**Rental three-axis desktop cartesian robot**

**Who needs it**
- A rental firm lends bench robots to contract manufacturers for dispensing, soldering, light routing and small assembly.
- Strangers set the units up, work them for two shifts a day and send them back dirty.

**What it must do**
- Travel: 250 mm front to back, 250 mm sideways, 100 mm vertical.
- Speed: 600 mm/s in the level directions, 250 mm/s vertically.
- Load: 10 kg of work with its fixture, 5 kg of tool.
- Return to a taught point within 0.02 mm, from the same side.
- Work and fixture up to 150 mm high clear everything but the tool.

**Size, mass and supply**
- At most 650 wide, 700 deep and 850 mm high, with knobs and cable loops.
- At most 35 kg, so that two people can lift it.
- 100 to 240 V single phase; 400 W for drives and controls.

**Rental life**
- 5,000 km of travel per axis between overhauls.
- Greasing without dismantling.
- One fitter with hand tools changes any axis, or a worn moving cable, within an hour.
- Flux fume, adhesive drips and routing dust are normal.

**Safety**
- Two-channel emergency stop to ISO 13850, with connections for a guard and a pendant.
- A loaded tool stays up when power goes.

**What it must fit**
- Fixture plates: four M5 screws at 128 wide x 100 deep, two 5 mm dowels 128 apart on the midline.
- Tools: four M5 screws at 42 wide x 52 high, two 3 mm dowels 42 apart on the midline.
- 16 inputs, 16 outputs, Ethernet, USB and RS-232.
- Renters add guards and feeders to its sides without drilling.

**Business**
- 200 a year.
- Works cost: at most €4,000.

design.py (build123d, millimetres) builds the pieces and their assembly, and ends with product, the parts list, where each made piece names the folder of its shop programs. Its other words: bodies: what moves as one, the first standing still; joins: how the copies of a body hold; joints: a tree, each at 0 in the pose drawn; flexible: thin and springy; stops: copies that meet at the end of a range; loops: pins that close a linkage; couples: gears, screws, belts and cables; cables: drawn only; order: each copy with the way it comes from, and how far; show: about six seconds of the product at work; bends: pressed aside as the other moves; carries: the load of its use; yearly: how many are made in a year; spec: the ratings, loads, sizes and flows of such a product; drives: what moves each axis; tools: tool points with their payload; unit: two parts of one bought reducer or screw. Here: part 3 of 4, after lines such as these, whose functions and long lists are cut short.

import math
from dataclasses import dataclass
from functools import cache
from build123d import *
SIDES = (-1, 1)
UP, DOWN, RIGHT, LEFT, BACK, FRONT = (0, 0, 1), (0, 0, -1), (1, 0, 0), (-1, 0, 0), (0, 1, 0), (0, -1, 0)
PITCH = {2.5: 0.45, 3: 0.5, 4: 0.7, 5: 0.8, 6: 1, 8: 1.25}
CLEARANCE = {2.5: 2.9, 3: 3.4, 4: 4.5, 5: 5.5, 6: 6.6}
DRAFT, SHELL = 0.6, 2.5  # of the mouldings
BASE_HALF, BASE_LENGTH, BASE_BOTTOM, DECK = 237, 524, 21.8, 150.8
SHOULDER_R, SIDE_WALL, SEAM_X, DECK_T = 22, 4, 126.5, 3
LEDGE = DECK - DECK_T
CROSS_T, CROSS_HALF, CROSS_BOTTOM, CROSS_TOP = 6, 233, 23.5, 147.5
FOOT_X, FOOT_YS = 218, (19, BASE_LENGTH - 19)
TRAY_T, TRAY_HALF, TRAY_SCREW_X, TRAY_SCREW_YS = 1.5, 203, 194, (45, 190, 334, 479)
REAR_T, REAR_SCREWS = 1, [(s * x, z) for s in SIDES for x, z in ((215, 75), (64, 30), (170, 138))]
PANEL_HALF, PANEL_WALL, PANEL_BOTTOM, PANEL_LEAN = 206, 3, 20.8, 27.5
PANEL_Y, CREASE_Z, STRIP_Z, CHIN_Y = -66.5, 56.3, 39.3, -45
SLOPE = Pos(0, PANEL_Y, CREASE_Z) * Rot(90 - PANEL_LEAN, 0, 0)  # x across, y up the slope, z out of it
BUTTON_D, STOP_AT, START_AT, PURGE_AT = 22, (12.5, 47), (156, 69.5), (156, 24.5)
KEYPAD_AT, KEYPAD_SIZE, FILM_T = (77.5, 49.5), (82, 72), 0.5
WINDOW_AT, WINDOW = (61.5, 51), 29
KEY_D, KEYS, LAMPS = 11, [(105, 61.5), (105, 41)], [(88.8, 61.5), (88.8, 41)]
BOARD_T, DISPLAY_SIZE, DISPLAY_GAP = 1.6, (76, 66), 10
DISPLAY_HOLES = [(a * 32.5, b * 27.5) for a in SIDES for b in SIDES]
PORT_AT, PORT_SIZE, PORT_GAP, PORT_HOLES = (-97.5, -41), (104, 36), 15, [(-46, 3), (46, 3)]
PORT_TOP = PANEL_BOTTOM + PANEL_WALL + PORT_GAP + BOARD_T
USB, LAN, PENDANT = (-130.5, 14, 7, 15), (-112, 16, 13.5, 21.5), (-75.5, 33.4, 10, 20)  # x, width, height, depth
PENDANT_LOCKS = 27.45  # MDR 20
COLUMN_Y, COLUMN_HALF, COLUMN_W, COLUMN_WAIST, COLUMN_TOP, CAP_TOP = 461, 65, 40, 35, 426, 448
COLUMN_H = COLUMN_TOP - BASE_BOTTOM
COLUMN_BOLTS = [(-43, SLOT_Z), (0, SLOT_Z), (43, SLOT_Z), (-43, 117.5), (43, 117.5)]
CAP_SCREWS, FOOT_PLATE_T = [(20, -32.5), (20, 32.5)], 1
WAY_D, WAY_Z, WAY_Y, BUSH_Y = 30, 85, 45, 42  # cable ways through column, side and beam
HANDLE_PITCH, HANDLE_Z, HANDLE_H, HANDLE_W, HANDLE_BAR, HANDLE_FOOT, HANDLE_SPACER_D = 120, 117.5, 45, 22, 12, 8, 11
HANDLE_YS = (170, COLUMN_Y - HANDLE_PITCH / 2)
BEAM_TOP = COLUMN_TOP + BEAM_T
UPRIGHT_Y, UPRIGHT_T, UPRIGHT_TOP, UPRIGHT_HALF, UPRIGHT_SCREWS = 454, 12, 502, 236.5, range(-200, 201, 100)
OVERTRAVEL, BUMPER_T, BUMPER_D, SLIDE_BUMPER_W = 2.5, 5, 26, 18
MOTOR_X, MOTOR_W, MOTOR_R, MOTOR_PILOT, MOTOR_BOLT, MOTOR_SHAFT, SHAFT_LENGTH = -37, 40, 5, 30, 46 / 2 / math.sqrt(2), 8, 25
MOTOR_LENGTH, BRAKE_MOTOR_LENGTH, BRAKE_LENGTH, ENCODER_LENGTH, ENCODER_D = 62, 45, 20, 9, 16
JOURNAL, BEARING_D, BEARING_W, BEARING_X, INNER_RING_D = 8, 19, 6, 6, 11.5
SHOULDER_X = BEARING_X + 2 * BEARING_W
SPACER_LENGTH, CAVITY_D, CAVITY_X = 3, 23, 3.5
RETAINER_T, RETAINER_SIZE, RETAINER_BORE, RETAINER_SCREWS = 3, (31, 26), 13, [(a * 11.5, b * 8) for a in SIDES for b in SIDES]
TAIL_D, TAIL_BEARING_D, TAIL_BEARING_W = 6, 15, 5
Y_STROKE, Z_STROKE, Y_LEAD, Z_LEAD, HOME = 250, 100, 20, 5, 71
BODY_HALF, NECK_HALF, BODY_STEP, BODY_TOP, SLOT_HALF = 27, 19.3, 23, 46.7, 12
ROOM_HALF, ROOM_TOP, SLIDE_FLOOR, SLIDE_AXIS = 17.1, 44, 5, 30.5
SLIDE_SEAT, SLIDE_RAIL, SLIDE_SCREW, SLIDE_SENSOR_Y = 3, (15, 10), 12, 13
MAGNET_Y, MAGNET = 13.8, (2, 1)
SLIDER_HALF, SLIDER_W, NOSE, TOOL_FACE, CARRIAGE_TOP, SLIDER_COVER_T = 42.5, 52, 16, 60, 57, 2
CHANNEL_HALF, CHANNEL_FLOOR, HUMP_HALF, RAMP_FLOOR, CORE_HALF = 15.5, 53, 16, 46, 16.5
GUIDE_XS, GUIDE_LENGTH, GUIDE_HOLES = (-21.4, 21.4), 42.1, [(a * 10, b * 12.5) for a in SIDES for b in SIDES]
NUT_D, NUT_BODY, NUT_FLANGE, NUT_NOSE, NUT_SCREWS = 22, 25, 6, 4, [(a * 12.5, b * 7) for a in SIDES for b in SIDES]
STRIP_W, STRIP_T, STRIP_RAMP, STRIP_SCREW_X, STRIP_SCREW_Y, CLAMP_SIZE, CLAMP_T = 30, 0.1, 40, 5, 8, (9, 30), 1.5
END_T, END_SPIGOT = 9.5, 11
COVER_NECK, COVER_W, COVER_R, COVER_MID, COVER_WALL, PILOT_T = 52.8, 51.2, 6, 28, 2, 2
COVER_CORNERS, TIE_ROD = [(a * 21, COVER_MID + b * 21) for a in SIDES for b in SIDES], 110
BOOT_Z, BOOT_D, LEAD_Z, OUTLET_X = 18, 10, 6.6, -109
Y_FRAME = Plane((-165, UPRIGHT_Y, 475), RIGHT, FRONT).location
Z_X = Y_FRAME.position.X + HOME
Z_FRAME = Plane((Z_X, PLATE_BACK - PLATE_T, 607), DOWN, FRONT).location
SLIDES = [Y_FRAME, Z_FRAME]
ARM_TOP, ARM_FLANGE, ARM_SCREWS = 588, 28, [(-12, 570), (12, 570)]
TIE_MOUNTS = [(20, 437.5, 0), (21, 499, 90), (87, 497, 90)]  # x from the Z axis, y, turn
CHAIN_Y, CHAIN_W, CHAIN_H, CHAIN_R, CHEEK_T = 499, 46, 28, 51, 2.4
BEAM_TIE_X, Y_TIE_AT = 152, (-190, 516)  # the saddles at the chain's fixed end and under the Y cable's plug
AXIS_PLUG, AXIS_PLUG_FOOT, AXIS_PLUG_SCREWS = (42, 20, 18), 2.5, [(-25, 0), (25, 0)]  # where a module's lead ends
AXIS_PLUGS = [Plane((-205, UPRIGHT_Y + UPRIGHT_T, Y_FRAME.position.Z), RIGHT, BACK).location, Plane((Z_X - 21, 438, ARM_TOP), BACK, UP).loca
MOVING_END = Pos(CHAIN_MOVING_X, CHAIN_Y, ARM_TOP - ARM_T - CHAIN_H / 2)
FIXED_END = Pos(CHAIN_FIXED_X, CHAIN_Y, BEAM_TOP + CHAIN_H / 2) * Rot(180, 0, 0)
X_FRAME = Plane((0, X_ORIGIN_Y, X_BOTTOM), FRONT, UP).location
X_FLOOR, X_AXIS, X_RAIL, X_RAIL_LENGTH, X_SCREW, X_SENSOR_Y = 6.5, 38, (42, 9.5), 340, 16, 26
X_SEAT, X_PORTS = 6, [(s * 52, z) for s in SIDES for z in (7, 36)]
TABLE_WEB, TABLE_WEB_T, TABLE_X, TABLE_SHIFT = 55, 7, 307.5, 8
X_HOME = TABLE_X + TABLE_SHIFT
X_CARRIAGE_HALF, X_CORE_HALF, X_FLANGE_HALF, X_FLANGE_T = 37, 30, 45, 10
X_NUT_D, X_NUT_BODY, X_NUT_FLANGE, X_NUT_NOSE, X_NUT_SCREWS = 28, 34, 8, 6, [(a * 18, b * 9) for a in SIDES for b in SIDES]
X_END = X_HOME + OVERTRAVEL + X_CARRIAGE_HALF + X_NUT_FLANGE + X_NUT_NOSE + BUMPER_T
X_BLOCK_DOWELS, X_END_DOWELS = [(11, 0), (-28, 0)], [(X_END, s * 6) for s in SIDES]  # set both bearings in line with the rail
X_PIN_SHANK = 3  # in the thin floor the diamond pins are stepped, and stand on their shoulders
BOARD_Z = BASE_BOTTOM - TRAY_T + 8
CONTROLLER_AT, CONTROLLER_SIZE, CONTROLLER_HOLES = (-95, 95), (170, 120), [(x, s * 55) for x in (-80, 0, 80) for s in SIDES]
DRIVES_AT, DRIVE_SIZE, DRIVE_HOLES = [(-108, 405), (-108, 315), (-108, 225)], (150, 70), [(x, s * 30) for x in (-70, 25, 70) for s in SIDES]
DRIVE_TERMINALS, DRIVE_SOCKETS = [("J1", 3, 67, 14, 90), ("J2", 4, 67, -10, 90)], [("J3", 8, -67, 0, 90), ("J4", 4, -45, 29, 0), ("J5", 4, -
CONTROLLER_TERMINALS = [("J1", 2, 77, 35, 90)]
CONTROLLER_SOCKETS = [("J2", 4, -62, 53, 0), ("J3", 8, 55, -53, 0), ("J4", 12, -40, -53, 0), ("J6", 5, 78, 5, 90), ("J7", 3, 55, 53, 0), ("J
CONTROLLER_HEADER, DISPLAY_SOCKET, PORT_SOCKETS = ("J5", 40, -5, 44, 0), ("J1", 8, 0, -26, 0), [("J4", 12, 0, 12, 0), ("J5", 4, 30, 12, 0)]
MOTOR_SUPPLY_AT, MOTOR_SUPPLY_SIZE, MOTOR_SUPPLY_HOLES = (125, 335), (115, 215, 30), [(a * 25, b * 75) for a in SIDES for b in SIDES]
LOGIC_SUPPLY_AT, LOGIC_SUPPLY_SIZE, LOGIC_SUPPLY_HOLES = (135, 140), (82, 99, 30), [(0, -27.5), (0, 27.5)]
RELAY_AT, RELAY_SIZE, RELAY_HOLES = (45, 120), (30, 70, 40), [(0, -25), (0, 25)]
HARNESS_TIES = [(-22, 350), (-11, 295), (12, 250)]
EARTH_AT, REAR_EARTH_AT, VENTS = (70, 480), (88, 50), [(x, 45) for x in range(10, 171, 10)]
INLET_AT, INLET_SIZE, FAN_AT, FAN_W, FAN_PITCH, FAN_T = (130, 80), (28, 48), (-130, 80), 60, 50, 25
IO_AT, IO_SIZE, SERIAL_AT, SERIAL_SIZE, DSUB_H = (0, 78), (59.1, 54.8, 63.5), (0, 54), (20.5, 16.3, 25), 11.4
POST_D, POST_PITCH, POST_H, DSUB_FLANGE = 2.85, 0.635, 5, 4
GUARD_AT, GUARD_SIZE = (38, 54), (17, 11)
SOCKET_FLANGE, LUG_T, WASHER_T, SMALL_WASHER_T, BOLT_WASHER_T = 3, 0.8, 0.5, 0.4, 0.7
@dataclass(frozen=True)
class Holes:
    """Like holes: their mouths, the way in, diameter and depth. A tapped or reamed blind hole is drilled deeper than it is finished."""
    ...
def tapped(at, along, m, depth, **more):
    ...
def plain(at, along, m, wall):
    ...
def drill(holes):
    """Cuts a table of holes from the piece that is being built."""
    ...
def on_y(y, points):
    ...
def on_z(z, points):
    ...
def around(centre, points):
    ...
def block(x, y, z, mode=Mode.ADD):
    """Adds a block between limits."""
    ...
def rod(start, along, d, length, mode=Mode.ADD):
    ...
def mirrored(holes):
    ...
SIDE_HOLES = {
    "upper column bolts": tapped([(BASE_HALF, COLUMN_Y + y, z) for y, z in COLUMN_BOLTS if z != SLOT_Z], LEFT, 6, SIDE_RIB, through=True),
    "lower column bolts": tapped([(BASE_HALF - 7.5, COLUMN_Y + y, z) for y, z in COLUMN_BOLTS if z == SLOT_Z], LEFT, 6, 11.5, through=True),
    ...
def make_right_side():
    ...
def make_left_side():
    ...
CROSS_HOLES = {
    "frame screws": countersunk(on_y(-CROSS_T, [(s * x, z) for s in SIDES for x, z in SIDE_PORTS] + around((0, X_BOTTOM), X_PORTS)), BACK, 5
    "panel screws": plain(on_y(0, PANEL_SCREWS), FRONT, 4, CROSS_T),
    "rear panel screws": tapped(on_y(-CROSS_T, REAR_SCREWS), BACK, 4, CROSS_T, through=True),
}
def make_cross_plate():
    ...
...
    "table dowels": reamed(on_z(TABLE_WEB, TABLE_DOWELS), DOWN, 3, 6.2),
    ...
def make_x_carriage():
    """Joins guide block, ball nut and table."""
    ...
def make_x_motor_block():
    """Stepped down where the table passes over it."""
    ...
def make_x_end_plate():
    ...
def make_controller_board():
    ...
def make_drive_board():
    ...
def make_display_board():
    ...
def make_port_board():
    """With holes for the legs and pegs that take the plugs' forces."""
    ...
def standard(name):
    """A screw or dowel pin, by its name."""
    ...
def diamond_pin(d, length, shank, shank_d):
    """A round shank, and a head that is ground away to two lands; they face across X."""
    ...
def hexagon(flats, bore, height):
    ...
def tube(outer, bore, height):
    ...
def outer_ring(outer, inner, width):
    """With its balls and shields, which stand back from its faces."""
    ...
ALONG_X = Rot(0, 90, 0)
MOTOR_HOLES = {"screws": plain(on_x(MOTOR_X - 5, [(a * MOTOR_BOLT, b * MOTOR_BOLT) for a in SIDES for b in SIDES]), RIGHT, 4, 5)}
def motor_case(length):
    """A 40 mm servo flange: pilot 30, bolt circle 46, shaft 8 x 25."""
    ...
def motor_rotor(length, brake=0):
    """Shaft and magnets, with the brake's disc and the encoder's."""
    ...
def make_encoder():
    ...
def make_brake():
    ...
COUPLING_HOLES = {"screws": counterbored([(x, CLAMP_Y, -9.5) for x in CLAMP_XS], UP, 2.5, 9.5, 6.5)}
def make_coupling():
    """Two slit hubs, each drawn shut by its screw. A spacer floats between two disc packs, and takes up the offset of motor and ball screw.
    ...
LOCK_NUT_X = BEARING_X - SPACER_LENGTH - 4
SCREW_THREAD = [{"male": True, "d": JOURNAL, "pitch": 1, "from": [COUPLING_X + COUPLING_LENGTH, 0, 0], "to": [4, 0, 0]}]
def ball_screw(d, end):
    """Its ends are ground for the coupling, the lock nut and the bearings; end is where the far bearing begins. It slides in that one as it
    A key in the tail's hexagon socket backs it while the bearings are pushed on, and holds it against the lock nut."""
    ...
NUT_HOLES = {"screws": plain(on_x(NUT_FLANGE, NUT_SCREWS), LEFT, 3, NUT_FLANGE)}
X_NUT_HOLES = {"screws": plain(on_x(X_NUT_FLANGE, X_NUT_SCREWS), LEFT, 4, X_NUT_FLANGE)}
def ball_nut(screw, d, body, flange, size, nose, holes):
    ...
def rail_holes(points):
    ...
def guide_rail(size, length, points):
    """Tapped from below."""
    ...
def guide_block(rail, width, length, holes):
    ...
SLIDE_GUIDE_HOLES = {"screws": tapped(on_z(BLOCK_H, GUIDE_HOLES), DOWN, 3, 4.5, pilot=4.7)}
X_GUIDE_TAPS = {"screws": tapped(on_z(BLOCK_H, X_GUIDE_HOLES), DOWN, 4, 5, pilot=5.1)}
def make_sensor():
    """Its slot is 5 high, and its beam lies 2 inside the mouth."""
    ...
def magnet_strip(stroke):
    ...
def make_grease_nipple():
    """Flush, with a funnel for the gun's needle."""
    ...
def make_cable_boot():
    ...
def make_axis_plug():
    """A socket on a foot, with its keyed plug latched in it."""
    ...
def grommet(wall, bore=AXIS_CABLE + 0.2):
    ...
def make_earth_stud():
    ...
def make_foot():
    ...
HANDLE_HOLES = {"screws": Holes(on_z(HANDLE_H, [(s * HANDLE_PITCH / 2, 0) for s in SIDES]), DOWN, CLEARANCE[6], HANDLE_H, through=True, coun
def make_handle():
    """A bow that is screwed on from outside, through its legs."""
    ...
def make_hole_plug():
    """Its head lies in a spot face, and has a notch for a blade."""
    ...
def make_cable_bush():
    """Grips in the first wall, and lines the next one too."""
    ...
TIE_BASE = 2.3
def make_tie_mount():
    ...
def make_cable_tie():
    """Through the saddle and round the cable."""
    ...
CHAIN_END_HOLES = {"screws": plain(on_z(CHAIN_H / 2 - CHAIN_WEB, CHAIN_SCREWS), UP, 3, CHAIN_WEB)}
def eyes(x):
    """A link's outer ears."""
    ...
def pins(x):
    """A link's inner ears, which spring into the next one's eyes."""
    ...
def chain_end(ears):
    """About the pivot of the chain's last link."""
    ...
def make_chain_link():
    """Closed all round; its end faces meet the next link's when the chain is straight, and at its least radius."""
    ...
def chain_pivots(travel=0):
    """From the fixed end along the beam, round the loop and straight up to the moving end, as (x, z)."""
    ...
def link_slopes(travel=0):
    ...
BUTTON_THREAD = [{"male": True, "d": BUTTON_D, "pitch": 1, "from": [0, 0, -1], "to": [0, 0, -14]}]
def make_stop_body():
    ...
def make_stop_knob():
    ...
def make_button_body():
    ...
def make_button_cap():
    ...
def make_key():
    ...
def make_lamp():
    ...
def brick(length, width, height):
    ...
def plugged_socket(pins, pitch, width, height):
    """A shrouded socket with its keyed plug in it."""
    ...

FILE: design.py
def port_socket(port, mouth, posts=False):
    """Stands on the port board, and looks out through the panel's strip."""
    _, width, height, depth = port
    with BuildPart() as socket:
        with BuildSketch(Plane.XZ):
            with Locations((0, height / 2)):
                RectangleRounded(width, height, 1.4)
        extrude(amount=-depth)
        block((-mouth[0] / 2, mouth[0] / 2), (0, 9), ((height - mouth[1]) / 2, (height + mouth[1]) / 2), Mode.SUBTRACT)
        if port is LAN:
            block((-3, 3), (0, 9), (0.8, height / 2), Mode.SUBTRACT)
        else:
            block((0.8 - mouth[0] / 2, mouth[0] / 2 - 0.8), (0.5, 9), (height / 2, height / 2 + 1.6))
        for side in SIDES if posts else ():
            rod((side * PENDANT_LOCKS / 2, 0, height / 2), BACK, 2.6, 5, Mode.SUBTRACT)
    return socket.part


def unit_holes(points, m):
    return {"screws": tapped(on_z(0, points), UP, m, 7.5, pilot=7.7)}


def supply(size, points, m):
    """A closed unit with its terminal strip in a step at the back."""
    with BuildPart() as unit:
        Box(*size, align=(Align.CENTER, Align.CENTER, Align.MIN))
        block((4 - size[0] / 2, size[0] / 2 - 4), (size[1] / 2 - 12, size[1] / 2), (size[2] - 12, size[2]), Mode.SUBTRACT)
        drill(unit_holes(points, m))
    return unit.part


def rear_socket(size, points, depth, mouth):
    """Its flange lies on the outside of the rear panel (y = 0), and is bolted through it."""
    w, h = size[0] / 2 - 0.4, size[1] / 2 - 0.4
    with BuildPart() as socket:
        block((points[0][0] - 3.5, points[1][0] + 3.5), (0, SOCKET_FLANGE), (-h - 1.5, h + 1.5))
        block((-w, w), (-depth, 0), (-h, h))
        block((1 - w, w - 1), (-4, SOCKET_FLANGE), (1 - h, mouth - h), Mode.SUBTRACT)
        drill({"screws": plain(on_y(SOCKET_FLANGE, points), FRONT, 3, SOCKET_FLANGE)})
    return socket.part


def make_guard_terminal():
    """Two wire links close both stop channels, until a guard is wired in their place."""
    case = rear_socket(GUARD_SIZE, GUARD_HOLES, 12, 9.2)
    with BuildPart() as terminal:
        add(case)
        for side in SIDES:
            block(sorted((side * 1, side * 6.5)), (-4, SOCKET_FLANGE - 0.5), (-1, 1))
    return terminal.part


def post_thread(male, start, end):
    return {"male": male, "d": POST_D, "pitch": POST_PITCH, "from": list(start), "to": list(end)}


def dsub_threads(size):
    return [post_thread(False, (x, 0, 0), (x, -DSUB_FLANGE, 0)) for x, _ in dsub_screws(size)]


def dsub_socket(size):
    """Its flange lies behind the rear panel, with a clinch nut for each jack post; its shell stands 6 off the flange."""
    _, wide, pitch = size
    shell, tail = (Plane.XZ * dsub_face(wide + more, 7.9 + more) for more in (0.8, 2))
    with BuildPart() as socket:
        block((-pitch / 2 - 2.9, pitch / 2 + 2.9), (-DSUB_FLANGE, 0), (-6.25, 6.25))
        extrude(shell, REAR_T + POST_H, dir=BACK)
        extrude(tail, 12, dir=FRONT)
        drill({"posts": Holes(on_y(0, dsub_screws(size)), FRONT, POST_D, DSUB_FLANGE, through=True)})
    return socket.part


def make_jack_post():
    body = hexagon(4.75, POST_D, POST_H)
    with BuildPart() as post:
        add(body)
        rod((0, 0, 1), DOWN, POST_D, 1 + REAR_T + DSUB_FLANGE + 1)
    return post.part


def make_mains_inlet():
    """IEC 60320 C14: live and neutral 14 apart, the earth pin 4 above them and longer. The switch's rocker stands over it."""
    case, low = rear_socket(INLET_SIZE, INLET_HOLES, 51, 20), 1.4 - INLET_SIZE[1] / 2
    with BuildPart() as inlet:
        add(case)
        block((-12.2, 12.2), (-14, 0), (low, low + 17), Mode.SUBTRACT)
        for x, z, length in ((-7, 6.5, 12), (7, 6.5, 12), (0, 10.5, 15)):
            block((x - 1, x + 1), (-14, length - 14), (low + z - 2, low + z + 2))
        block((-9, 9), (SOCKET_FLANGE, SOCKET_FLANGE + 2), (8, 20))
    return inlet.part


def make_fan():
    with BuildPart() as fan:
        with BuildSketch(Plane.XZ):
            RectangleRounded(FAN_W, FAN_W, 4)
            Circle(FAN_W / 2 - 1.5, mode=Mode.SUBTRACT)
        extrude(amount=FAN_T)
        with BuildSketch(Plane.XZ.offset(3)):
            Circle(13)
            with PolarLocations(20, 7):
                Rectangle(18, 9)
            Circle(FAN_W / 2 - 3, mode=Mode.INTERSECT)
        extrude(amount=FAN_T - 6)
        block((1 - FAN_W / 2, FAN_W / 2 - 1), (-3, -0.5), (-1.5, 1.5))
        drill({"screws": plain(on_y(0, FAN_HOLES), FRONT, 4, FAN_T)})
    return fan.part


# ---------------------------------------------------------------- where things stand
def within(frames, places):
    return [frame * place for frame in frames for place in places]


def at(points):
    return [Pos(*p) for p in points]


HERE = Location()
AXES = [X_FRAME, *SLIDES]  # copies that all axes share are numbered X, Y, Z; those of the slides Y, Z
SHAFTS = [X_FRAME * Pos(0, 0, X_AXIS), *within(SLIDES, [Pos(0, 0, SLIDE_AXIS)])]
COUPLINGS = [SHAFTS[0] * Rot(180, 0, 0), *SHAFTS[1:]]
CARRIAGES, X_CARRIAGE, TABLE = within(SLIDES, [Pos(HOME, 0, 0)]), X_FRAME * Pos(X_HOME, 0, 0), X_FRAME * Pos(TABLE_X, 0, 0)
Y_LENGTH, Z_LENGTH = body_length(Y_STROKE), body_length(Z_STROKE)
END_PLATES = [Y_FRAME * Pos(Y_LENGTH, 0, 0), Z_FRAME * Pos(Z_LENGTH, 0, 0)]
SCREW_ENDS = [X_END, Y_LENGTH - END_SPIGOT, Z_LENGTH - END_SPIGOT]
TAILS = [shaft * Pos(end, 0, 0) * ALONG_X for shaft, end in zip(SHAFTS, SCREW_ENDS)]
THRUST_BEARINGS = within(SHAFTS, [Pos(BEARING_X + k * BEARING_W, 0, 0) * ALONG_X for k in (0, 1)])
RETAINERS = within(SHAFTS, [Plane.YZ.offset(SHOULDER_X).location])
BUMPERS = [place for retainer, tail in zip(RETAINERS, TAILS) for place in (retainer * Pos(0, 0, RETAINER_T), tail * Pos(0, 0, -BUMPER_T))]
NUTS = [X_CARRIAGE * Pos(X_CARRIAGE_HALF, 0, X_AXIS), *within(CARRIAGES, [Pos(SLIDER_HALF, 0, SLIDE_AXIS)])]
FLAGS = [X_CARRIAGE * Pos(-X_CARRIAGE_HALF, X_SENSOR_Y, X_FLOOR), *within(CARRIAGES, [Pos(-SLIDER_HALF, SLIDE_SENSOR_Y, SLIDE_FLOOR)])]
GUIDES = [Pos(x, 0, SLIDE_SEAT) for x in GUIDE_XS]
NIPPLES = within(CARRIAGES, [seat for side in ("left", "right") for seat in CARRIAGE_HOLES[f"{side} grease nipple"].seats()])
SENSORS = [X_FRAME * Pos(0, X_SENSOR_Y, X_FLOOR), *within(SLIDES, [Pos(0, SLIDE_SENSOR_Y, SLIDE_FLOOR)])]
CLAMPS = [frame * Pos(x, 0, BODY_TOP + STRIP_T) for frame, length in zip(SLIDES, (Y_LENGTH, Z_LENGTH)) for x in (STRIP_SCREW_X, length - STRIP_SCREW_X)]
Y_RAIL_SCREWS, Z_RAIL_SCREWS = ([(x, 0) for x in rail_screws(rail_length(stroke))] for stroke in (Y_STROKE, Z_STROKE))
CROSS_PLATES = [HERE, Pos(0, BASE_LENGTH, 0) * Rot(0, 0, 180)]
DECKS = [Pos(0, 0, LEDGE), Pos(0, BASE_LENGTH, LEDGE) * Rot(0, 0, 180)]
TRAY, REAR = Pos(0, 0, BASE_BOTTOM - TRAY_T), Pos(0, BASE_LENGTH + CROSS_T, 0)
BEAM, UPRIGHT = Pos(0, 0, COLUMN_TOP), Pos(0, UPRIGHT_Y, BEAM_TOP)
COLUMN_CAPS, FOOT_PLATES = within(COLUMNS, [Pos(0, 0, COLUMN_H)]), within(COLUMNS, [Pos(0, 0, -FOOT_PLATE_T)])
PLUGS = within(COLUMNS, [Pos(plug_seat(y), y, z - BASE_BOTTOM) * ALONG_X for y, z in COLUMN_BOLTS])
HANDLES = [Plane((s * (BASE_HALF + out), y, HANDLE_Z), BACK, (s, 0, 0)).location for out, y in zip((0, COLUMN_W), HANDLE_YS) for s in (1, -1)]  # the front pair, then the rear pair
HANDLE_SPACERS = within(HANDLES[2:], at(on_z(-COLUMN_W, [(s * HANDLE_PITCH / 2, 0) for s in SIDES])))
TIES = [Pos(Z_X + x, y, ARM_TOP) * Rot(0, 0, turn) for x, y, turn in TIE_MOUNTS]
AT_END_OUTLET, AT_BACK_OUTLET = Pos(CAP_END, 0, BOOT_Z) * Rot(0, -90, 0), Pos(OUTLET_X, 0, COVER_BOTTOM) * Rot(180, 0, 0)
BUSHES = [X_FRAME * Pos(X_CABLE_X, 0, 0) * Rot(180, 0, 0), *(Pos(s * (BASE_HALF - SIDE_WALL), COLUMN_Y + BUSH_Y, WAY_Z) * Rot(0, -90 * s, 0) for s in (1, -1))]
TRAY_TIES, BEAM_TIES = at(on_z(BASE_BOTTOM, HARNESS_TIES)), within(at(on_z(BEAM_TOP, [(BEAM_TIE_X, CHAIN_Y), Y_TIE_AT])), [Rot(0, 0, 90)])
SADDLES, TIED = [*TIES, *TRAY_TIES, *BEAM_TIES], range(2, 9)  # the first saddle is left for the tool's own cable
LINK_PLACES = [Pos(x, CHAIN_Y, z) * Rot(0, slope, 0) for (x, z), slope in zip(chain_pivots(), link_slopes())]
BUTTONS = within([SLOPE], at(on_z(FILM_T, [STOP_AT, START_AT, PURGE_AT])))
DISPLAY = SLOPE * Pos(*KEYPAD_AT, -PANEL_WALL - DISPLAY_GAP - BOARD_T)
ON_DISPLAY = SLOPE * Pos(0, 0, -PANEL_WALL - DISPLAY_GAP)
PORT, CONTROLLER, DRIVES = Pos(*PORT_AT, PORT_TOP - BOARD_T), Pos(*CONTROLLER_AT, BOARD_Z), at(on_z(BOARD_Z, DRIVES_AT))
ON_REAR = lambda place: REAR * Pos(place[0], 0, place[1])
JACK_POSTS = [ON_REAR(p) * Pos(0, REAR_T, 0) * Rot(-90, 0, 0) for centre, size in ((IO_AT, IO_SIZE), (SERIAL_AT, SERIAL_SIZE)) for p in around(centre, dsub_screws(size))]
EARTHS = [Pos(*EARTH_AT, BASE_BOTTOM), ON_REAR(REAR_EARTH_AT) * Rot(90, 0, 0)]


def on_board(place, socket):
    return place * Pos(*socket[2:4], BOARD_T) * Rot(0, 0, socket[4])


# Each socket: its piece, its board, its place.
SOCKETS = [
    *((f"Terminal {s[1]}-way", f"Drive board-{k}", on_board(drive, s)) for k, drive in enumerate(DRIVES, 1) for s in DRIVE_TERMINALS),
    *((f"Socket {s[1]}-way", f"Drive board-{k}", on_board(drive, s)) for k, drive in enumerate(DRIVES, 1) for s in DRIVE_SOCKETS),
    *((f"Terminal {s[1]}-way", "Controller board-1", on_board(CONTROLLER, s)) for s in CONTROLLER_TERMINALS),
    *((f"Socket {s[1]}-way", "Controller board-1", on_board(CONTROLLER, s)) for s in [*CONTROLLER_SOCKETS, CONTROLLER_HEADER]),
    ("Socket 8-way", "Display board-1", DISPLAY * Pos(*DISPLAY_SOCKET[2:4], 0) * Rot(0, 180, 0)),
    *((f"Socket {s[1]}-way", "Port board-1", on_board(PORT, s)) for s in PORT_SOCKETS),
]

# Pins that go in pairs, by their job: diameter, length, how deep they are pressed in, the places of the piece that holds them, and its holes.
# The first of a pair is a round dowel. The second is a diamond pin, with its lands across the line between the two
PINS = {
    "Column": (5, 12, 7, [HERE], [SIDE_HOLES["column dowels"], mirrored(SIDE_HOLES)["column dowels"]]),
    "Upright": (5, 12, 6, [BEAM], [BEAM_HOLES["upright dowels"]]),
    "Y mounting": (4, 12, 6, [UPRIGHT], [UPRIGHT_HOLES["module dowels"]]),
    "Z mounting": (4, 12, 6, [PLATE_AT], [PLATE_HOLES["module dowels"]]),
    "Z plate": (3, 10, 5, [PLATE_AT], [PLATE_HOLES["dowels"]]),
    "Table": (3, 10, 6, [X_CARRIAGE], [X_CARRIAGE_HOLES["table dowels"]]),
    "X bearing": (4, 12, X_SEAT, [X_FRAME], [Holes(on_z(X_SEAT, X_BLOCK_DOWELS + X_END_DOWELS), DOWN, 4, X_SEAT)]),
    "Motor block": (3, 10, 5, SLIDES, [MOTOR_BLOCK_HOLES["dowels"]]),
    "End plate": (3, 10, 4.5, END_PLATES, [END_PLATE_HOLES["dowels"]]),
}
PIN_SHANKS = {job: d for job, (d, *_) in PINS.items()} | {"X bearing": X_PIN_SHANK}
PIN_SEATS = {job: within(places, [seat for holes in tables for seat in holes.seats(shank)]) for job, (_, _, shank, places, tables) in PINS.items()}

# Screws and pins by their job: the standard part, and the places of its copies.
# Those in the drives and on the moving bodies have a locking patch, which no join names
FASTENERS = {
    "Frame screw": ("ISO10642 M5x16", within(CROSS_PLATES, CROSS_HOLES["frame screws"].seats())),
    "Panel screw": ("ISO4762 M4x12", CROSS_HOLES["panel screws"].seats(-WASHER_T)),
    "Corner screw": ("ISO4762 M3x10", CORNER_HOLES["screws"].seats() + mirrored(CORNER_HOLES)["screws"].seats()),
    "Deck screw": ("ISO10642 M4x8", within(DECKS, DECK_HOLES["screws"].seats())),
    "Tray screw": ("ISO7380 M4x8", within([TRAY], TRAY_HOLES["screws"].seats(-WASHER_T))),
    "Supply screw": ("ISO7380 M4x8", within([TRAY], TRAY_HOLES["motor supply"].seats(-WASHER_T))),
    "Unit screw": ("ISO7380 M3x8", within([TRAY], TRAY_HOLES["logic supply"].seats(-SMALL_WASHER_T))),
    "Relay screw": ("ISO7380 M3x8", within([TRAY], TRAY_HOLES["relay"].seats())),
    "Board screw": ("ISO7380 M3x6", at(on_z(BOARD_Z + BOARD_T, STANDOFFS))),
    "Rear panel screw": ("ISO7380 M4x8", within([REAR], REAR_HOLES["screws"].seats(-WASHER_T)[: len(REAR_SCREWS)])),
    "Fan screw": ("ISO7380 M4x30", within([REAR], REAR_HOLES["screws"].seats()[len(REAR_SCREWS) :])),
    "Rear socket screw": ("ISO7380 M3x8", within([REAR], REAR_HOLES["sockets"].seats(-SOCKET_FLANGE))),
    "Display pillar screw": ("ISO10642 M3x8", PANEL_HOLES["display screws"].seats()),
    "Display screw": ("ISO7380 M3x5", [DISPLAY * Pos(*p) * Rot(180, 0, 0) for p in DISPLAY_HOLES]),
    "Port pillar screw": ("ISO10642 M3x8", PANEL_HOLES["port screws"].seats()),
    "Port screw": ("ISO7380 M3x6", within([PORT], at(on_z(BOARD_T, PORT_HOLES)))),
    "Lower column bolt": ("ISO4762 M6x25", within(COLUMNS, COLUMN_HOLES["lower bolts"].seats())),
    "Upper column bolt": ("ISO4762 M6x20", within(COLUMNS, COLUMN_HOLES["upper bolts"].seats(-BOLT_WASHER_T))),
    **{f"{job} dowel": (f"ISO2338 {d}x{length}", PIN_SEATS[job][::2]) for job, (d, length, *_) in PINS.items()},
    "Beam dowel": ("ISO2338 4x16", within(COLUMNS, COLUMN_HOLES["top dowel"].seats(7))),
    "Axis plug screw": ("ISO7380 M3x6", within(AXIS_PLUGS, at(on_z(AXIS_PLUG_FOOT, AXIS_PLUG_SCREWS)))),
    "Handle screw": ("ISO4762 M6x20", within(HANDLES[:2], HANDLE_HOLES["screws"].seats())),
    "Long handle screw": ("ISO4762 M6x60", within(HANDLES[2:], HANDLE_HOLES["screws"].seats())),
    "Foot plate screw": ("ISO7380 M6x10", within(FOOT_PLATES, FOOT_PLATE_HOLES["screws"].seats())),
    "Beam bolt": ("ISO4762 M6x20", within([BEAM], BEAM_HOLES["column bolts"].seats(-BOLT_WASHER_T))),
    "Column cap screw": ("ISO10642 M4x20", within(COLUMN_CAPS, CAP_HOLES["screws"].seats())),
    "Upright screw": ("ISO10642 M5x20", within([BEAM], BEAM_HOLES["upright screws"].seats())),
    "Y mounting screw": ("ISO4762 M4x20", within([UPRIGHT], UPRIGHT_HOLES["module screws"].seats())),
    "Z plate screw": ("ISO4762 M5x16", within([PLATE_AT], PLATE_HOLES["slider screws"].seats())),
    "Z mounting screw": ("ISO4762 M4x16", within([PLATE_AT], PLATE_HOLES["module screws"].seats())),
    "Arm screw": ("ISO7380 M4x10", within([PLATE_AT], ARM_HOLES["plate screws"].seats(-WASHER_T))),
    "Tie screw": ("ISO7380 M3x5", within(TIES, [Pos(0, 0, TIE_BASE)])),
    "Tray tie screw": ("ISO7380 M3x8", within(TRAY_TIES, [Pos(0, 0, TIE_BASE)])),
    "Beam tie screw": ("ISO7380 M3x6", within(BEAM_TIES, [Pos(0, 0, TIE_BASE)])),
    "Moving end screw": ("ISO7380 M3x6", within([MOVING_END], CHAIN_END_HOLES["screws"].seats())),
    "Fixed end screw": ("ISO7380 M3x8", within([FIXED_END], CHAIN_END_HOLES["screws"].seats())),
    "Motor screw": ("ISO4762 M4x12", within(SHAFTS, MOTOR_HOLES["screws"].seats())),
    "Coupling screw": ("ISO4762 M2.5x8", within(COUPLINGS, COUPLING_HOLES["screws"].seats())),
    "Retainer screw": ("ISO10642 M3x10", within(RETAINERS, RETAINER_HOLES["screws"].seats())),
    "Flag screw": ("ISO7380 M2.5x6", within(FLAGS, FLAG_SCREWS["screws"].seats())),
    "Sensor screw": ("ISO10642 M2.5x10", within(SLIDES, Y_HOLES["sensor screws"].seats())),
    "X sensor screw": ("ISO10642 M2.5x12", within([X_FRAME], X_BODY_HOLES["sensor screws"].seats())),
    "X rail screw": ("ISO10642 M4x12", within([X_FRAME], X_BODY_HOLES["rail screws"].seats())),
    "X block screw": ("ISO10642 M5x16", within([X_FRAME], X_BODY_HOLES["block screws"].seats())),
    "X end plate screw": ("ISO10642 M5x16", within([X_FRAME], X_BODY_HOLES["end plate screws"].seats())),
    "X guide screw": ("ISO4762 M4x25", within([X_CARRIAGE], X_CARRIAGE_HOLES["guide screws"].seats())),
    "X nut screw": ("ISO4762 M4x16", within(NUTS[:1], X_NUT_HOLES["screws"].seats())),
    "Table screw": ("ISO4762 M4x16", within([X_CARRIAGE], X_CARRIAGE_HOLES["table screws"].seats())),
    "X cap screw": ("ISO4762 M3x8", within(X_CAPS, X_CAP_HOLES["screws"].seats())),
    "Y rail screw": ("ISO10642 M4x8", within([Y_FRAME], Y_HOLES["rail screws"].seats())),
    "Z rail screw": ("ISO10642 M4x8", within([Z_FRAME], Z_HOLES["rail screws"].seats())),
    "Guide screw": ("ISO4762 M3x6", within(CARRIAGES, CARRIAGE_HOLES["guide screws"].seats())),
    "Nut screw": ("ISO4762 M3x12", within(NUTS[1:], NUT_HOLES["screws"].seats())),
    "Motor block screw": ("ISO4762 M4x16", within(SLIDES, MOTOR_BLOCK_HOLES["body screws"].seats())),
    "End plate screw": ("ISO4762 M3x12", within(END_PLATES, END_PLATE_HOLES["screws"].seats())),
    "Strip screw": ("ISO7380 M2.5x6", within(CLAMPS, CLAMP_HOLES["screws"].seats())),
    "Slider cover screw": ("ISO10642 M2.5x6", within(CARRIAGES, SLIDER_COVER_HOLES["screws"].seats())),
    "Module earth screw": ("ISO7380 M2.5x3", [frame * holes["earthing screw"].seats()[0] for frame, holes in zip(SLIDES, (Y_HOLES, Z_HOLES))]),
}


def put(places, piece):
    return [place * piece for place in places]


def fasten(job):
    name, places = FASTENERS[job]
    return put(places, standard(name))


def diamond_pins(job):
    seats = PIN_SEATS[job]
    places = [Plane(seat.position, dowel.position - seat.position, Plane(seat).z_dir).location for dowel, seat in zip(seats[::2], seats[1::2])]
    return put(places, diamond_pin(*PINS[job][:3], PIN_SHANKS[job]))


def sockets(name, piece):
    return put([place for kind, _, place in SOCKETS if kind == name], piece)


if __name__ == "__main__":
    switch, button_cap, toothed_washer = make_button_body(), make_button_cap(), tube(8, 4.3, WASHER_T)
    assembly = Compound(children=[
        HERE * make_right_side(),  # Right side-1
        HERE * make_left_side(),  # Left side-1
        *put(CROSS_PLATES, make_cross_plate()),  # Cross plate
        *put(DECKS, make_deck_panel()),  # Deck panel
        TRAY * make_tray(),  # Tray-1
        REAR * make_rear_panel(),  # Rear panel-1
        *put(at((s * FOOT_X, y) for s in SIDES for y in FOOT_YS), make_foot()),  # Foot
        HERE * make_front_panel(),  # Front panel-1
        HERE * make_right_corner_cap(),  # Right corner cap-1
        HERE * make_left_corner_cap(),  # Left corner cap-1
        SLOPE * make_overlay(),  # Overlay-1
        SLOPE * Pos(0, 0, FILM_T) * make_keypad(),  # Keypad-1
        SLOPE * Pos(0, 0, 2 * FILM_T - PANEL_WALL) * make_display_window(),  # Display window-1
        BUTTONS[0] * make_stop_body(),  # Stop switch-1
        BUTTONS[0] * make_stop_knob(),  # Stop knob-1
        BUTTONS[1] * switch,  # Start switch-1
        BUTTONS[1] * button_cap,  # Start button-1
        BUTTONS[2] * switch,  # Purge switch-1
        BUTTONS[2] * button_cap,  # Purge button-1
        *put(within(BUTTONS, [Pos(0, 0, -FILM_T - PANEL_WALL - 4)]), hexagon(25, BUTTON_D, 4)),  # Button nut
        DISPLAY * make_display_board(),  # Display board-1
        *put(within([ON_DISPLAY], at(around(KEYPAD_AT, DISPLAY_HOLES))), hexagon(5.5, 3, DISPLAY_GAP)),  # Display pillar
        ON_DISPLAY * Pos(*WINDOW_AT) * brick(25, 19, 8),  # Display-1
        *put(within([ON_DISPLAY], at(KEYS)), make_key()),  # Key
        *put(within([ON_DISPLAY], at(LAMPS)), make_lamp()),  # Lamp
        PORT * make_port_board(),  # Port board-1
        *put(within([PORT], at(on_z(-PORT_GAP, PORT_HOLES))), hexagon(5.5, 3, PORT_GAP)),  # Port pillar
        Pos(USB[0], PANEL_Y, PORT_TOP) * port_socket(USB, (12.5, 5.1)),  # USB socket-1
        Pos(LAN[0], PANEL_Y, PORT_TOP) * port_socket(LAN, (11.9, 7)),  # Network socket-1
        Pos(PENDANT[0], PANEL_Y, PORT_TOP) * port_socket(PENDANT, (20, 6), True),  # Pendant socket-1
        CONTROLLER * make_controller_board(),  # Controller board-1
        *put(DRIVES, make_drive_board()),  # Drive board
        *sockets("Terminal 2-way", plugged_socket(2, 5.08, 8.6, 18)),  # Terminal 2-way
        *sockets("Terminal 3-way", plugged_socket(3, 5.08, 8.6, 18)),  # Terminal 3-way
        *sockets("Terminal 4-way", plugged_socket(4, 5.08, 8.6, 18)),  # Terminal 4-way
        *sockets("Socket 2-way", plugged_socket(2, 2.5, 5.8, 10)),  # Socket 2-way
        *sockets("Socket 3-way", plugged_socket(3, 2.5, 5.8, 10)),  # Socket 3-way
        *sockets("Socket 4-way", plugged_socket(4, 2.5, 5.8, 10)),  # Socket 4-way
        *sockets("Socket 5-way", plugged_socket(5, 2.5, 5.8, 10)),  # Socket 5-way
        *sockets("Socket 6-way", plugged_socket(6, 2.5, 5.8, 10)),  # Socket 6-way
        *sockets("Socket 7-way", plugged_socket(7, 2.5, 5.8, 10)),  # Socket 7-way
        *sockets("Socket 8-way", plugged_socket(8, 2.5, 5.8, 10)),  # Socket 8-way
        *sockets("Socket 12-way", plugged_socket(12, 2.5, 5.8, 10)),  # Socket 12-way
        *sockets("Socket 40-way", plugged_socket(22, 2.54, 9, 14)),  # Socket 40-way
        *put(within([TRAY], at(STANDOFFS)), tube(4.2, 3, 8)),  # Standoff
        *put(within([TRAY], TRAY_HOLES["screws"].seats()), toothed_washer),  # Tray washer
        *put(within([TRAY], TRAY_HOLES["motor supply"].seats()), toothed_washer),  # Supply washer
        *put(within([TRAY], TRAY_HOLES["logic supply"].seats()), tube(6, 3.2, SMALL_WASHER_T)),  # Unit washer
        *put(within([REAR], REAR_HOLES["screws"].seats()[: len(REAR_SCREWS)]), toothed_washer),  # Rear panel washer
        *put(within([PLATE_AT], ARM_HOLES["plate screws"].seats()), toothed_washer),  # Arm washer
        *put([TRAY * Pos(*EARTH_AT), EARTHS[1] * Pos(0, 0, -REAR_T)], make_earth_stud()),  # Earth stud
        *put(EARTHS, tube(8, 4.3, LUG_T)),  # Earth lug
        *put(within(EARTHS, [Pos(0, 0, LUG_T)]), toothed_washer),  # Earth washer
        *put(within(EARTHS, [Pos(0, 0, LUG_T + WASHER_T)]), hexagon(7, 4, 3.2)),  # Earth nut
        Pos(*MOTOR_SUPPLY_AT, BASE_BOTTOM) * supply(MOTOR_SUPPLY_SIZE, MOTOR_SUPPLY_HOLES, 4),  # Motor supply-1
        Pos(*LOGIC_SUPPLY_AT, BASE_BOTTOM) * supply(LOGIC_SUPPLY_SIZE, LOGIC_SUPPLY_HOLES, 3),  # Logic supply-1
        Pos(*RELAY_AT, BASE_BOTTOM) * supply(RELAY_SIZE, RELAY_HOLES, 3),  # Safety relay-1
        ON_REAR(INLET_AT) * Pos(0, REAR_T, 0) * make_mains_inlet(),  # Mains inlet-1
        ON_REAR(GUARD_AT) * Pos(0, REAR_T, 0) * make_guard_terminal(),  # Guard terminal-1
        *put(within([REAR], REAR_HOLES["sockets"].seats(REAR_T + 2.4)), hexagon(5.5, 3, 2.4)),  # Rear socket nut
        ON_REAR(IO_AT) * dsub_socket(IO_SIZE),  # IO socket-1
        ON_REAR(SERIAL_AT) * dsub_socket(SERIAL_SIZE),  # Serial socket-1
        *put(JACK_POSTS, make_jack_post()),  # Jack post
        ON_REAR(FAN_AT) * make_fan(),  # Fan-1
        *put(within([REAR], REAR_HOLES["screws"].seats(REAR_T + FAN_T + 3.2)[len(REAR_SCREWS) :]), hexagon(7, 4, 3.2)),  # Fan nut
        *put(CROSS_HOLES["panel screws"].seats(), toothed_washer),  # Panel washer
        *put(within(COLUMNS, COLUMN_HOLES["upper bolts"].seats()), tube(10, 6.4, BOLT_WASHER_T)),  # Column washer
        *put(within([BEAM], BEAM_HOLES["column bolts"].seats()), tube(10, 6.4, BOLT_WASHER_T)),  # Beam washer
        *put(COLUMNS, make_column()),  # Column
        *put(FOOT_PLATES, make_column_foot_plate()),  # Column foot plate
        *put(PLUGS, make_hole_plug()),  # Hole plug
        *put(BUSHES, make_cable_bush()),  # Cable bush
        *put(HANDLES, make_handle()),  # Handle
        *put(HANDLE_SPACERS, tube(HANDLE_SPACER_D, CLEARANCE[6], COLUMN_W)),  # Handle spacer
        COLUMN_CAPS[0] * make_right_column_cap(),  # Right column cap-1
        COLUMN_CAPS[1] * make_left_column_cap(),  # Left column cap-1
        BEAM * make_beam(),  # Beam-1
        UPRIGHT * make_upright(),  # Upright-1
        X_FRAME * make_x_body(),  # X body-1
        X_FRAME * make_x_cover(),  # X cover-1
        *put(X_CAPS, make_x_cap()),  # X cap
        TABLE * make_table(),  # Table-1
        X_CARRIAGE * make_x_carriage(),  # X carriage-1
        X_FRAME * make_x_motor_block(),  # X motor block-1
        X_FRAME * make_x_end_plate(),  # X end plate-1
        X_FRAME * Pos(0, 0, X_SEAT) * guide_rail(X_RAIL, X_RAIL_LENGTH, X_RAIL_SCREWS),  # X rail-1
        X_CARRIAGE * Pos(0, 0, X_SEAT) * guide_block(X_RAIL, 2 * X_CORE_HALF, 73.8, X_GUIDE_TAPS),  # X guide block-1
        SHAFTS[0] * ball_screw(X_SCREW, SCREW_ENDS[0]),  # X ball screw-1
        NUTS[0] * ball_nut(X_SCREW, X_NUT_D, X_NUT_BODY, X_NUT_FLANGE, (46, 30), X_NUT_NOSE, X_NUT_HOLES),  # X ball nut-1
        *put(BUMPERS[:2], make_x_bumper()),  # X bumper
        Y_FRAME * make_y_body(),  # Y body-1
        Z_FRAME * make_z_body(),  # Z body-1
        Y_FRAME * make_y_strip(),  # Y sealing strip-1
        Z_FRAME * make_z_strip(),  # Z sealing strip-1
        *put([Y_FRAME * Pos(0, s * MAGNET_Y) for s in SIDES], magnet_strip(Y_STROKE)),  # Y magnet strip
        *put([Z_FRAME * Pos(0, s * MAGNET_Y) for s in SIDES], magnet_strip(Z_STROKE)),  # Z magnet strip
        *put(CLAMPS, make_strip_clamp()),  # Strip clamp
        *put(CARRIAGES, make_slide_carriage()),  # Slide carriage
        *put(NIPPLES, make_grease_nipple()),  # Grease nipple
        *put(within(CARRIAGES, [Pos(0, 0, CHANNEL_FLOOR)]), brick(*GLIDE_TAPE)),  # Glide tape
        *put(CARRIAGES, make_slider_cover()),  # Slider cover
        *put(SLIDES, make_slide_motor_block()),  # Slide motor block
        *put(END_PLATES, make_slide_end_plate()),  # Slide end plate
        *put(SLIDES, make_motor_cover()),  # Motor cover
        *put(SLIDES, make_motor_cap()),  # Motor cap
        Y_FRAME * AT_BACK_OUTLET * grommet(COVER_WALL + 0.1),  # Cap grommet-1
        Z_FRAME * AT_END_OUTLET * make_cable_boot(),  # Cable boot-1
        *put([Y_FRAME * AT_END_OUTLET, Z_FRAME * AT_BACK_OUTLET], grommet(SHELL, 0)),  # Blind grommet
        Y_FRAME * Pos(0, 0, SLIDE_SEAT) * guide_rail(SLIDE_RAIL, rail_length(Y_STROKE), Y_RAIL_SCREWS),  # Y rail-1
        Z_FRAME * Pos(0, 0, SLIDE_SEAT) * guide_rail(SLIDE_RAIL, rail_length(Z_STROKE), Z_RAIL_SCREWS),  # Z rail-1
        *put(within(CARRIAGES[:1], GUIDES), guide_block(SLIDE_RAIL, 32, GUIDE_LENGTH, SLIDE_GUIDE_HOLES)),  # Y guide block
        *put(within(CARRIAGES[1:], GUIDES), guide_block(SLIDE_RAIL, 32, GUIDE_LENGTH, SLIDE_GUIDE_HOLES)),  # Z guide block
        SHAFTS[1] * ball_screw(SLIDE_SCREW, SCREW_ENDS[1]),  # Y ball screw-1
        SHAFTS[2] * ball_screw(SLIDE_SCREW, SCREW_ENDS[2]),  # Z ball screw-1
        NUTS[1] * ball_nut(SLIDE_SCREW, NUT_D, NUT_BODY, NUT_FLANGE, (32, 23), NUT_NOSE, NUT_HOLES),  # Y ball nut-1
        NUTS[2] * ball_nut(SLIDE_SCREW, NUT_D, NUT_BODY, NUT_FLANGE, (32, 23), NUT_NOSE, NUT_HOLES),  # Z ball nut-1
        *put(BUMPERS[2:], make_slide_bumper()),  # Slide bumper
        *put(THRUST_BEARINGS, tube(INNER_RING_D, JOURNAL, BEARING_W)),  # Thrust bearing inner ring
        *put(THRUST_BEARINGS, outer_ring(BEARING_D, INNER_RING_D, BEARING_W)),  # Thrust bearing outer ring
        *put(TAILS, tube(8.9, TAIL_D, TAIL_BEARING_W)),  # Tail bearing inner ring
        *put(TAILS, outer_ring(TAIL_BEARING_D, 8.9, TAIL_BEARING_W)),  # Tail bearing outer ring
        *put(RETAINERS, make_retainer()),  # Retainer
        *put(within(SHAFTS, [Pos(BEARING_X - SPACER_LENGTH, 0, 0) * ALONG_X]), make_bearing_spacer()),  # Bearing spacer
        *put(within(SHAFTS, [Pos(LOCK_NUT_X, 0, 0) * ALONG_X]), hexagon(13, JOURNAL, 4)),  # Lock nut
        *put(COUPLINGS, make_coupling()),  # Coupling
        *put(SHAFTS[:2], motor_case(MOTOR_LENGTH)),  # Servo stator
        *put(SHAFTS[:2], motor_rotor(MOTOR_LENGTH)),  # Servo rotor
        *put(within(SHAFTS[:2], [Pos(MOTOR_X - MOTOR_LENGTH, 0, 0) * Rot(0, -90, 0)]), make_encoder()),  # Servo encoder
        SHAFTS[2] * motor_case(BRAKE_MOTOR_LENGTH),  # Z servo stator-1
        SHAFTS[2] * motor_rotor(BRAKE_MOTOR_LENGTH, BRAKE_LENGTH),  # Z servo rotor-1
        SHAFTS[2] * Pos(MOTOR_X - BRAKE_MOTOR_LENGTH, 0, 0) * Rot(0, -90, 0) * make_brake(),  # Z servo brake-1
        SHAFTS[2] * Pos(MOTOR_X - BRAKE_MOTOR_LENGTH - BRAKE_LENGTH, 0, 0) * Rot(0, -90, 0) * make_encoder(),  # Z servo encoder-1
        *put(SENSORS, make_sensor()),  # Home sensor
        *put(FLAGS, make_sensor_flag()),  # Sensor flag
        PLATE_AT * make_z_plate(),  # Z plate-1
        PLATE_AT * make_cable_arm(),  # Cable arm-1
        *put(AXIS_PLUGS, make_axis_plug()),  # Axis plug
        *put(SADDLES, make_tie_mount()),  # Tie mount
        *put([SADDLES[k - 1] for k in TIED], make_cable_tie()),  # Cable tie
        MOVING_END * chain_end(eyes),  # Moving chain end-1
        FIXED_END * chain_end(pins),  # Fixed chain end-1
        *put(LINK_PLACES, make_chain_link()),  # Chain link
        *fasten("Frame screw"),  # Frame screw
        *fasten("Panel screw"),  # Panel screw
        *fasten("Corner screw"),  # Corner screw

        *fasten("Deck screw"),  # Deck screw
        *fasten("Tray screw"),  # Tray screw
        *fasten("Supply screw"),  # Supply screw
        *fasten("Unit screw"),  # Unit screw
        *fasten("Relay screw"),  # Relay screw
        *fasten("Board screw"),  # Board screw
        *fasten("Rear panel screw"),  # Rear panel screw
        *fasten("Fan screw"),  # Fan screw
        *fasten("Rear socket screw"),  # Rear socket screw
        *fasten("Display pillar screw"),  # Display pillar screw
        *fasten("Display screw"),  # Display screw
        *fasten("Port pillar screw"),  # Port pillar screw
        *fasten("Port screw"),  # Port screw
        *fasten("Lower column bolt"),  # Lower column bolt
        *fasten("Upper column bolt"),  # Upper column bolt
        *fasten("Handle screw"),  # Handle screw
        *fasten("Long handle screw"),  # Long handle screw
        *fasten("Foot plate screw"),  # Foot plate screw
        *fasten("Beam bolt"),  # Beam bolt
        *fasten("Column cap screw"),  # Column cap screw
        *fasten("Upright screw"),  # Upright screw
        *fasten("Y mounting screw"),  # Y mounting screw
        *fasten("Z plate screw"),  # Z plate screw
        *fasten("Z plate dowel"),  # Z plate dowel
        *fasten("Z mounting screw"),  # Z mounting screw
        *fasten("Arm screw"),  # Arm screw
        *fasten("Tie screw"),  # Tie screw
        *fasten("Tray tie screw"),  # Tray tie screw
        *fasten("Beam tie screw"),  # Beam tie screw
        *put(within([TRAY], TRAY_HOLES["tie mounts"].seats()), hexagon(5.5, 3, 2.4)),  # Tray tie nut
        *fasten("Moving end screw"),  # Moving end screw
        *fasten("Fixed end screw"),  # Fixed end screw
        *fasten("Motor screw"),  # Motor screw
        *fasten("Coupling screw"),  # Coupling screw
        *fasten("Retainer screw"),  # Retainer screw
        *fasten("Flag screw"),  # Flag screw
        *fasten("Sensor screw"),  # Sensor screw
        *fasten("X sensor screw"),  # X sensor screw
        *fasten("X rail screw"),  # X rail screw
        *fasten("X block screw"),  # X block screw
        *fasten("X end plate screw"),  # X end plate screw
        *fasten("X guide screw"),  # X guide screw
        *fasten("X nut screw"),  # X nut screw
        *fasten("Table screw"),  # Table screw
        *fasten("Table dowel"),  # Table dowel
        *fasten("X cap screw"),  # X cap screw
        *fasten("Y rail screw"),  # Y rail screw
        *fasten("Z rail screw"),  # Z rail screw
        *fasten("Guide screw"),  # Guide screw
        *fasten("Nut screw"),  # Nut screw
        *fasten("Motor block screw"),  # Motor block screw
        *fasten("Motor block dowel"),  # Motor block dowel
        *fasten("End plate screw"),  # End plate screw
        *fasten("Strip screw"),  # Strip screw
        *fasten("Slider cover screw"),  # Slider cover screw
        *put(within(SLIDES, MOTOR_CAP_HOLES["screws"].seats()), standard(f"ISO4762 M3x{TIE_ROD}")),  # Tie rod
        *fasten("Module earth screw"),  # Module earth screw
        *fasten("Column dowel"),  # Column dowel
        *fasten("Beam dowel"),  # Beam dowel
        *fasten("Upright dowel"),  # Upright dowel
        *fasten("Y mounting dowel"),  # Y mounting dowel
        *fasten("Z mounting dowel"),  # Z mounting dowel
        *fasten("X bearing dowel"),  # X bearing dowel
        *fasten("End plate dowel"),  # End plate dowel
        *diamond_pins("Column"),  # Column diamond pin
        *diamond_pins("Upright"),  # Upright diamond pin
        *diamond_pins("Y mounting"),  # Y mounting diamond pin
        *diamond_pins("Z mounting"),  # Z mounting diamond pin
        *diamond_pins("Z plate"),  # Z plate diamond pin
        *diamond_pins("Table"),  # Table diamond pin
        *diamond_pins("X bearing"),  # X bearing diamond pin
        *diamond_pins("Motor block"),  # Motor block diamond pin
        *diamond_pins("End plate"),  # End plate diamond pin
        *fasten("Axis plug screw"),  # Axis plug screw
    ])


# ---------------------------------------------------------------- the product
ANODISED, DECK_GREY, STEEL_GREY, WHITE, CAP_GREY = "#c9cbcc anodised aluminium", "#a9acae anodised aluminium", "#aeaca8 anodised aluminium", "#f4f6f7 plastic", "#d2d3d3 plastic"
EXTRUDED, PLATE, SHEET = "aluminium 6063-T6", "aluminium 6061-T6", "aluminium 5052-H32"
MADE = {
    (EXTRUDED, DECK_GREY): ["Right side", "Left side", "X body", "X cover", "Table"],
    (EXTRUDED, ANODISED): ["Front panel", "Column", "Y body", "Z body"],
    (PLATE, ANODISED): ["Slide carriage", "Slide motor block", "Slide end plate", "X carriage", "X motor block", "X end plate"],
    (PLATE, STEEL_GREY): ["Beam", "Upright", "Z plate"],
    (SHEET, DECK_GREY): ["Cross plate", "Deck panel"],
    ("galvanised steel DX51D", "zinc steel"): ["Tray"],
    ("stainless steel 304", "stainless steel"): ["Rear panel", "Column foot plate", "Strip clamp", "Retainer", "Sensor flag"],
    ("stainless steel 303", "stainless steel"): ["Bearing spacer"],
    ("stainless steel 430", "stainless steel"): ["Y sealing strip", "Z sealing strip"],
    ("steel C45", "zinc steel"): ["Cable arm"],
    ("ABS", CAP_GREY): ["Right corner cap", "Left corner cap", "Right column cap", "Left column cap", "X cap", "Slider cover", "Motor cover", "Motor cap"],
    ("PET", WHITE): ["Overlay"],
    ("PET", "#b4b5b5 plastic"): ["Keypad"],
    ("acrylic", "#141414 plastic"): ["Display window"],
    ("rubber NBR", "black rubber"): ["X bumper", "Slide bumper"],
    ("FR4", "green"): ["Controller board", "Drive board", "Display board", "Port board"],
}


def taps(holes):
    return [{"male": False, "d": h.d, "pitch": PITCH[h.d], "from": list(p), "to": list(Vector(p) + Vector(h.along) * h.depth)} for h in holes.values() for p in h.at]


def through_tap(d, pitch, length):
    return [{"male": False, "d": d, "pitch": pitch, "from": [0, 0, 0], "to": [0, 0, length]}]


def unit(name, material, finish, grams, threads=None):
    return {"bought": name, "material": material, "finish": finish, "grams": grams, **({"threads": threads} if threads else {})}


def steel(name, grams, threads=None):
    return unit(name, "bearing steel 100Cr6", "steel", grams, threads)


def plastic(name, colour, grams, threads=None):
    return unit(name, "PA6", f"{colour} plastic", grams, threads)


def cased(name, finish, grams, threads=None):
    return unit(name, "aluminium 6061-T6", finish, grams, threads)


SERVO = "brushless DC servo motor 48 V 100 W, 40 mm flange, 0.32 N m, 3000 rpm, with 10000-count encoder"
Z_SERVO = "brushless DC servo motor 48 V 50 W, 40 mm flange, 0.16 N m, 3000 rpm, with 48 V 6 W spring brake 0.3 N m and 10000-count encoder"
X_GUIDE, Y_GUIDE, Z_GUIDE = "linear guide slide MGW15H, rail 340", "linear guide slide MGN15C, two blocks with no seals between them, light preload, rail 350", "linear guide slide MGN15C, two blocks with no seals between them, light preload, rail 200"
X_BALLS, Y_BALLS, Z_BALLS = "ball screw 16 x 20 C7, machined ends", "ball screw 12 x 20 C7, machined ends", "ball screw 12 x 5 C7, machined ends"
THRUST, CHAIN = "angular contact ball bearing 719/8, 8 x 19 x 6, of a matched pair, back to back, light preload", "closed cable chain 46 x 28, pitch 30, R50, with end brackets"
STOP, START, PURGE = "emergency stop switch 22 mm, 2 NC, 24 V 3 A", "push button switch 22 mm green, 2 NO, 24 V 1 A", "push button switch 22 mm white, 24 V 1 A"
BOUGHT = {
    "Foot": unit("machine foot 32 with M8 stud", "rubber", "black rubber", 30, [{"male": True, "d": 8, "pitch": 1.25, "from": [0, 0, BASE_BOTTOM], "to": [0, 0, BASE_BOTTOM + 9]}]),
    "Stop switch": plastic(STOP, "#e8d020", 35, BUTTON_THREAD),
    "Stop knob": plastic(STOP, "#d81016", 8),
    "Start switch": unit(START, "stainless steel 304", "stainless steel", 28, BUTTON_THREAD),
    "Start button": plastic(START, "#62d62c", 2),
    "Purge switch": unit(PURGE, "stainless steel 304", "stainless steel", 28, BUTTON_THREAD),
    "Purge button": plastic(PURGE, "white", 2),
    "Button nut": unit("panel nut M22 x 1", "brass C360", "nickel", 5, through_tap(BUTTON_D, 1, 4)),
    "Display pillar": unit("hexagon spacer M3 x 10", "brass C360", "brass", 1.6, through_tap(3, 0.5, DISPLAY_GAP)),
    "Port pillar": unit("hexagon spacer M3 x 15", "brass C360", "brass", 2.4, through_tap(3, 0.5, PORT_GAP)),
    "Display": plastic("two-digit seven-segment LED display DA56-11, 2 V 10 mA", "black", 4),
    "Key": plastic("tactile switch 12 x 12 with round cap, 12 V 50 mA", "#8c9096", 2),
    "Lamp": plastic("3 mm LED on a spacer, 2 V 10 mA", "#202020", 0.3),
    "USB socket": unit("USB-A socket", "brass C260", "nickel", 2),
    "Network socket": unit("RJ45 socket with magnetics", "brass C260", "nickel", 5),
    "Pendant socket": unit("MDR 20-way socket", "brass C260", "nickel", 7),
    **{f"Terminal {n}-way": plastic(f"keyed terminal plug and socket 5.08, {n}-way, 250 V 12 A", "green", 2 * n) for n in (2, 3, 4)},
    **{f"Socket {n}-way": plastic(f"keyed plug and socket, {n}-way, 3 A", "white", 0.3 * n) for n in (2, 3, 4, 5, 6, 7, 8, 12, 40)},
    "Standoff": {"bought": "STANDOFF M3x8"},
    "Earth stud": {"bought": "STUD M4x12"},
    "Earth lug": unit("ring terminal M4", "copper", "tin", 0.25),
    **dict.fromkeys(["Earth washer", "Tray washer", "Panel washer", "Supply washer", "Rear panel washer", "Arm washer"], unit("toothed lock washer DIN 6797 A 4.3", "spring steel", "zinc steel", 0.1)),
    "Unit washer": unit("toothed lock washer DIN 6797 A 3.2", "spring steel", "zinc steel", 0.05),
    **{f"{job} diamond pin": steel(f"diamond locating pin {d} x {length}, hardened and ground, shank {PIN_SHANKS[job]} p6 x {shank}", round(0.00785 * diamond_pin(d, length, shank, PIN_SHANKS[job]).volume, 1)) for job, (d, length, shank, *_) in PINS.items()},
    **dict.fromkeys(["Column washer", "Beam washer"], unit("serrated safety washer 6.4 x 10 x 0.7", "spring steel", "zinc steel", 0.25)),
    "Rear socket nut": {"bought": "ISO4032 M3"},
    "Fan nut": {"bought": "ISO4032 M4"},
    "Jack post": unit("D-sub jack post 4-40 UNC, 5 high", "brass C360", "nickel", 0.8, [post_thread(True, (0, 0, 0), (0, 0, -REAR_T - DSUB_FLANGE - 1))]),
    "Grease nipple": unit("flush grease nipple M3", "brass C360", "nickel", 0.3, [{"male": True, "d": 3, "pitch": PITCH[3], "from": [0, 0, 0], "to": [0, 0, -4]}]),
    "Tie rod": unit(f"through-bolt M3 x {TIE_ROD}, with hexagon socket head", "steel C45", "blackened steel", 6.5, [{"male": True, "d": 3, "pitch": PITCH[3], "from": [0, 0, 18 - TIE_ROD], "to": [0, 0, -TIE_ROD]}]),
    "Axis plug": plastic("keyed hybrid plug and socket on a foot, 4 poles of 10 A and 14 of 2 A", "black", 22),
    "Tray tie nut": {"bought": "ISO4032 M3"},
    "Earth nut": {"bought": "ISO4032 M4"},
    "Motor supply": cased("power supply 100-240 V AC to 48 V 350 W, closed, with fan and terminal cover", "aluminium", 760, taps(unit_holes(MOTOR_SUPPLY_HOLES, 4))),
    "Logic supply": cased("power supply 100-240 V AC to 24 V 50 W, closed, with terminal cover", "aluminium", 230, taps(unit_holes(LOGIC_SUPPLY_HOLES, 3))),
    "Safety relay": plastic("two-channel safety relay with manual reset, coil 24 V, two force-guided paths 48 V 16 A", "yellow", 120, taps(unit_holes(RELAY_HOLES, 3))),
    "Mains inlet": plastic("IEC C14 mains inlet, three pins with earth, 250 V 6 A, with switch, 5 A fuse and filter", "black", 95),
    "Guard terminal": plastic("feed-through terminal, 4-way, 24 V 8 A, with two wire links", "green", 6),
    "IO socket": unit("D-sub 37 socket", "brass C260", "nickel", 16, dsub_threads(IO_SIZE)),
    "Serial socket": unit("D-sub 9 socket", "brass C260", "nickel", 7, dsub_threads(SERIAL_SIZE)),
    "Fan": plastic("fan 60 x 25, 24 V 2 W", "black", 60),
    "Hole plug": unit("ribbed hole plug 11 with head", "LDPE", "#9a9a9a plastic", 0.25),
    "Handle": plastic("bridge handle 45 high, glass-filled, for two M6 screws 120 apart", "black", 70),
    "Handle spacer": unit("spacer tube 11 x 6.6, 40 long", "steel C45", "zinc steel", 19),
    "Cable bush": unit("ribbed cable bush for a 30 hole, 10 long", "LDPE", "black plastic", 2.3),
    "Cap grommet": unit("cable grommet 8 for a 10 hole in 2", "rubber", "black rubber", 0.3),
    "Blind grommet": unit("blind grommet for a 10 hole in 2.5", "rubber", "#b4b4b4 plastic", 0.4),
    "Cable boot": unit("strain relief boot for 8 cable", "rubber", "#b4b4b4 plastic", 1.5),
    "X rail": steel(X_GUIDE, 1020, taps(rail_holes(X_RAIL_SCREWS))),
    "X guide block": steel(X_GUIDE, 215, taps(X_GUIDE_TAPS)),
    "Y rail": steel(Y_GUIDE, 370, taps(rail_holes(Y_RAIL_SCREWS))),
    "Y guide block": steel(Y_GUIDE, 59, taps(SLIDE_GUIDE_HOLES)),
    "Z rail": steel(Z_GUIDE, 212, taps(rail_holes(Z_RAIL_SCREWS))),
    "Z guide block": steel(Z_GUIDE, 59, taps(SLIDE_GUIDE_HOLES)),
    "X ball screw": steel(X_BALLS, 540, SCREW_THREAD),
    "X ball nut": steel(X_BALLS, 170),
    "Y ball screw": steel(Y_BALLS, 310, SCREW_THREAD),
    "Y ball nut": steel(Y_BALLS, 80),
    "Z ball screw": steel(Z_BALLS, 185, SCREW_THREAD),
    "Z ball nut": steel(Z_BALLS, 80),
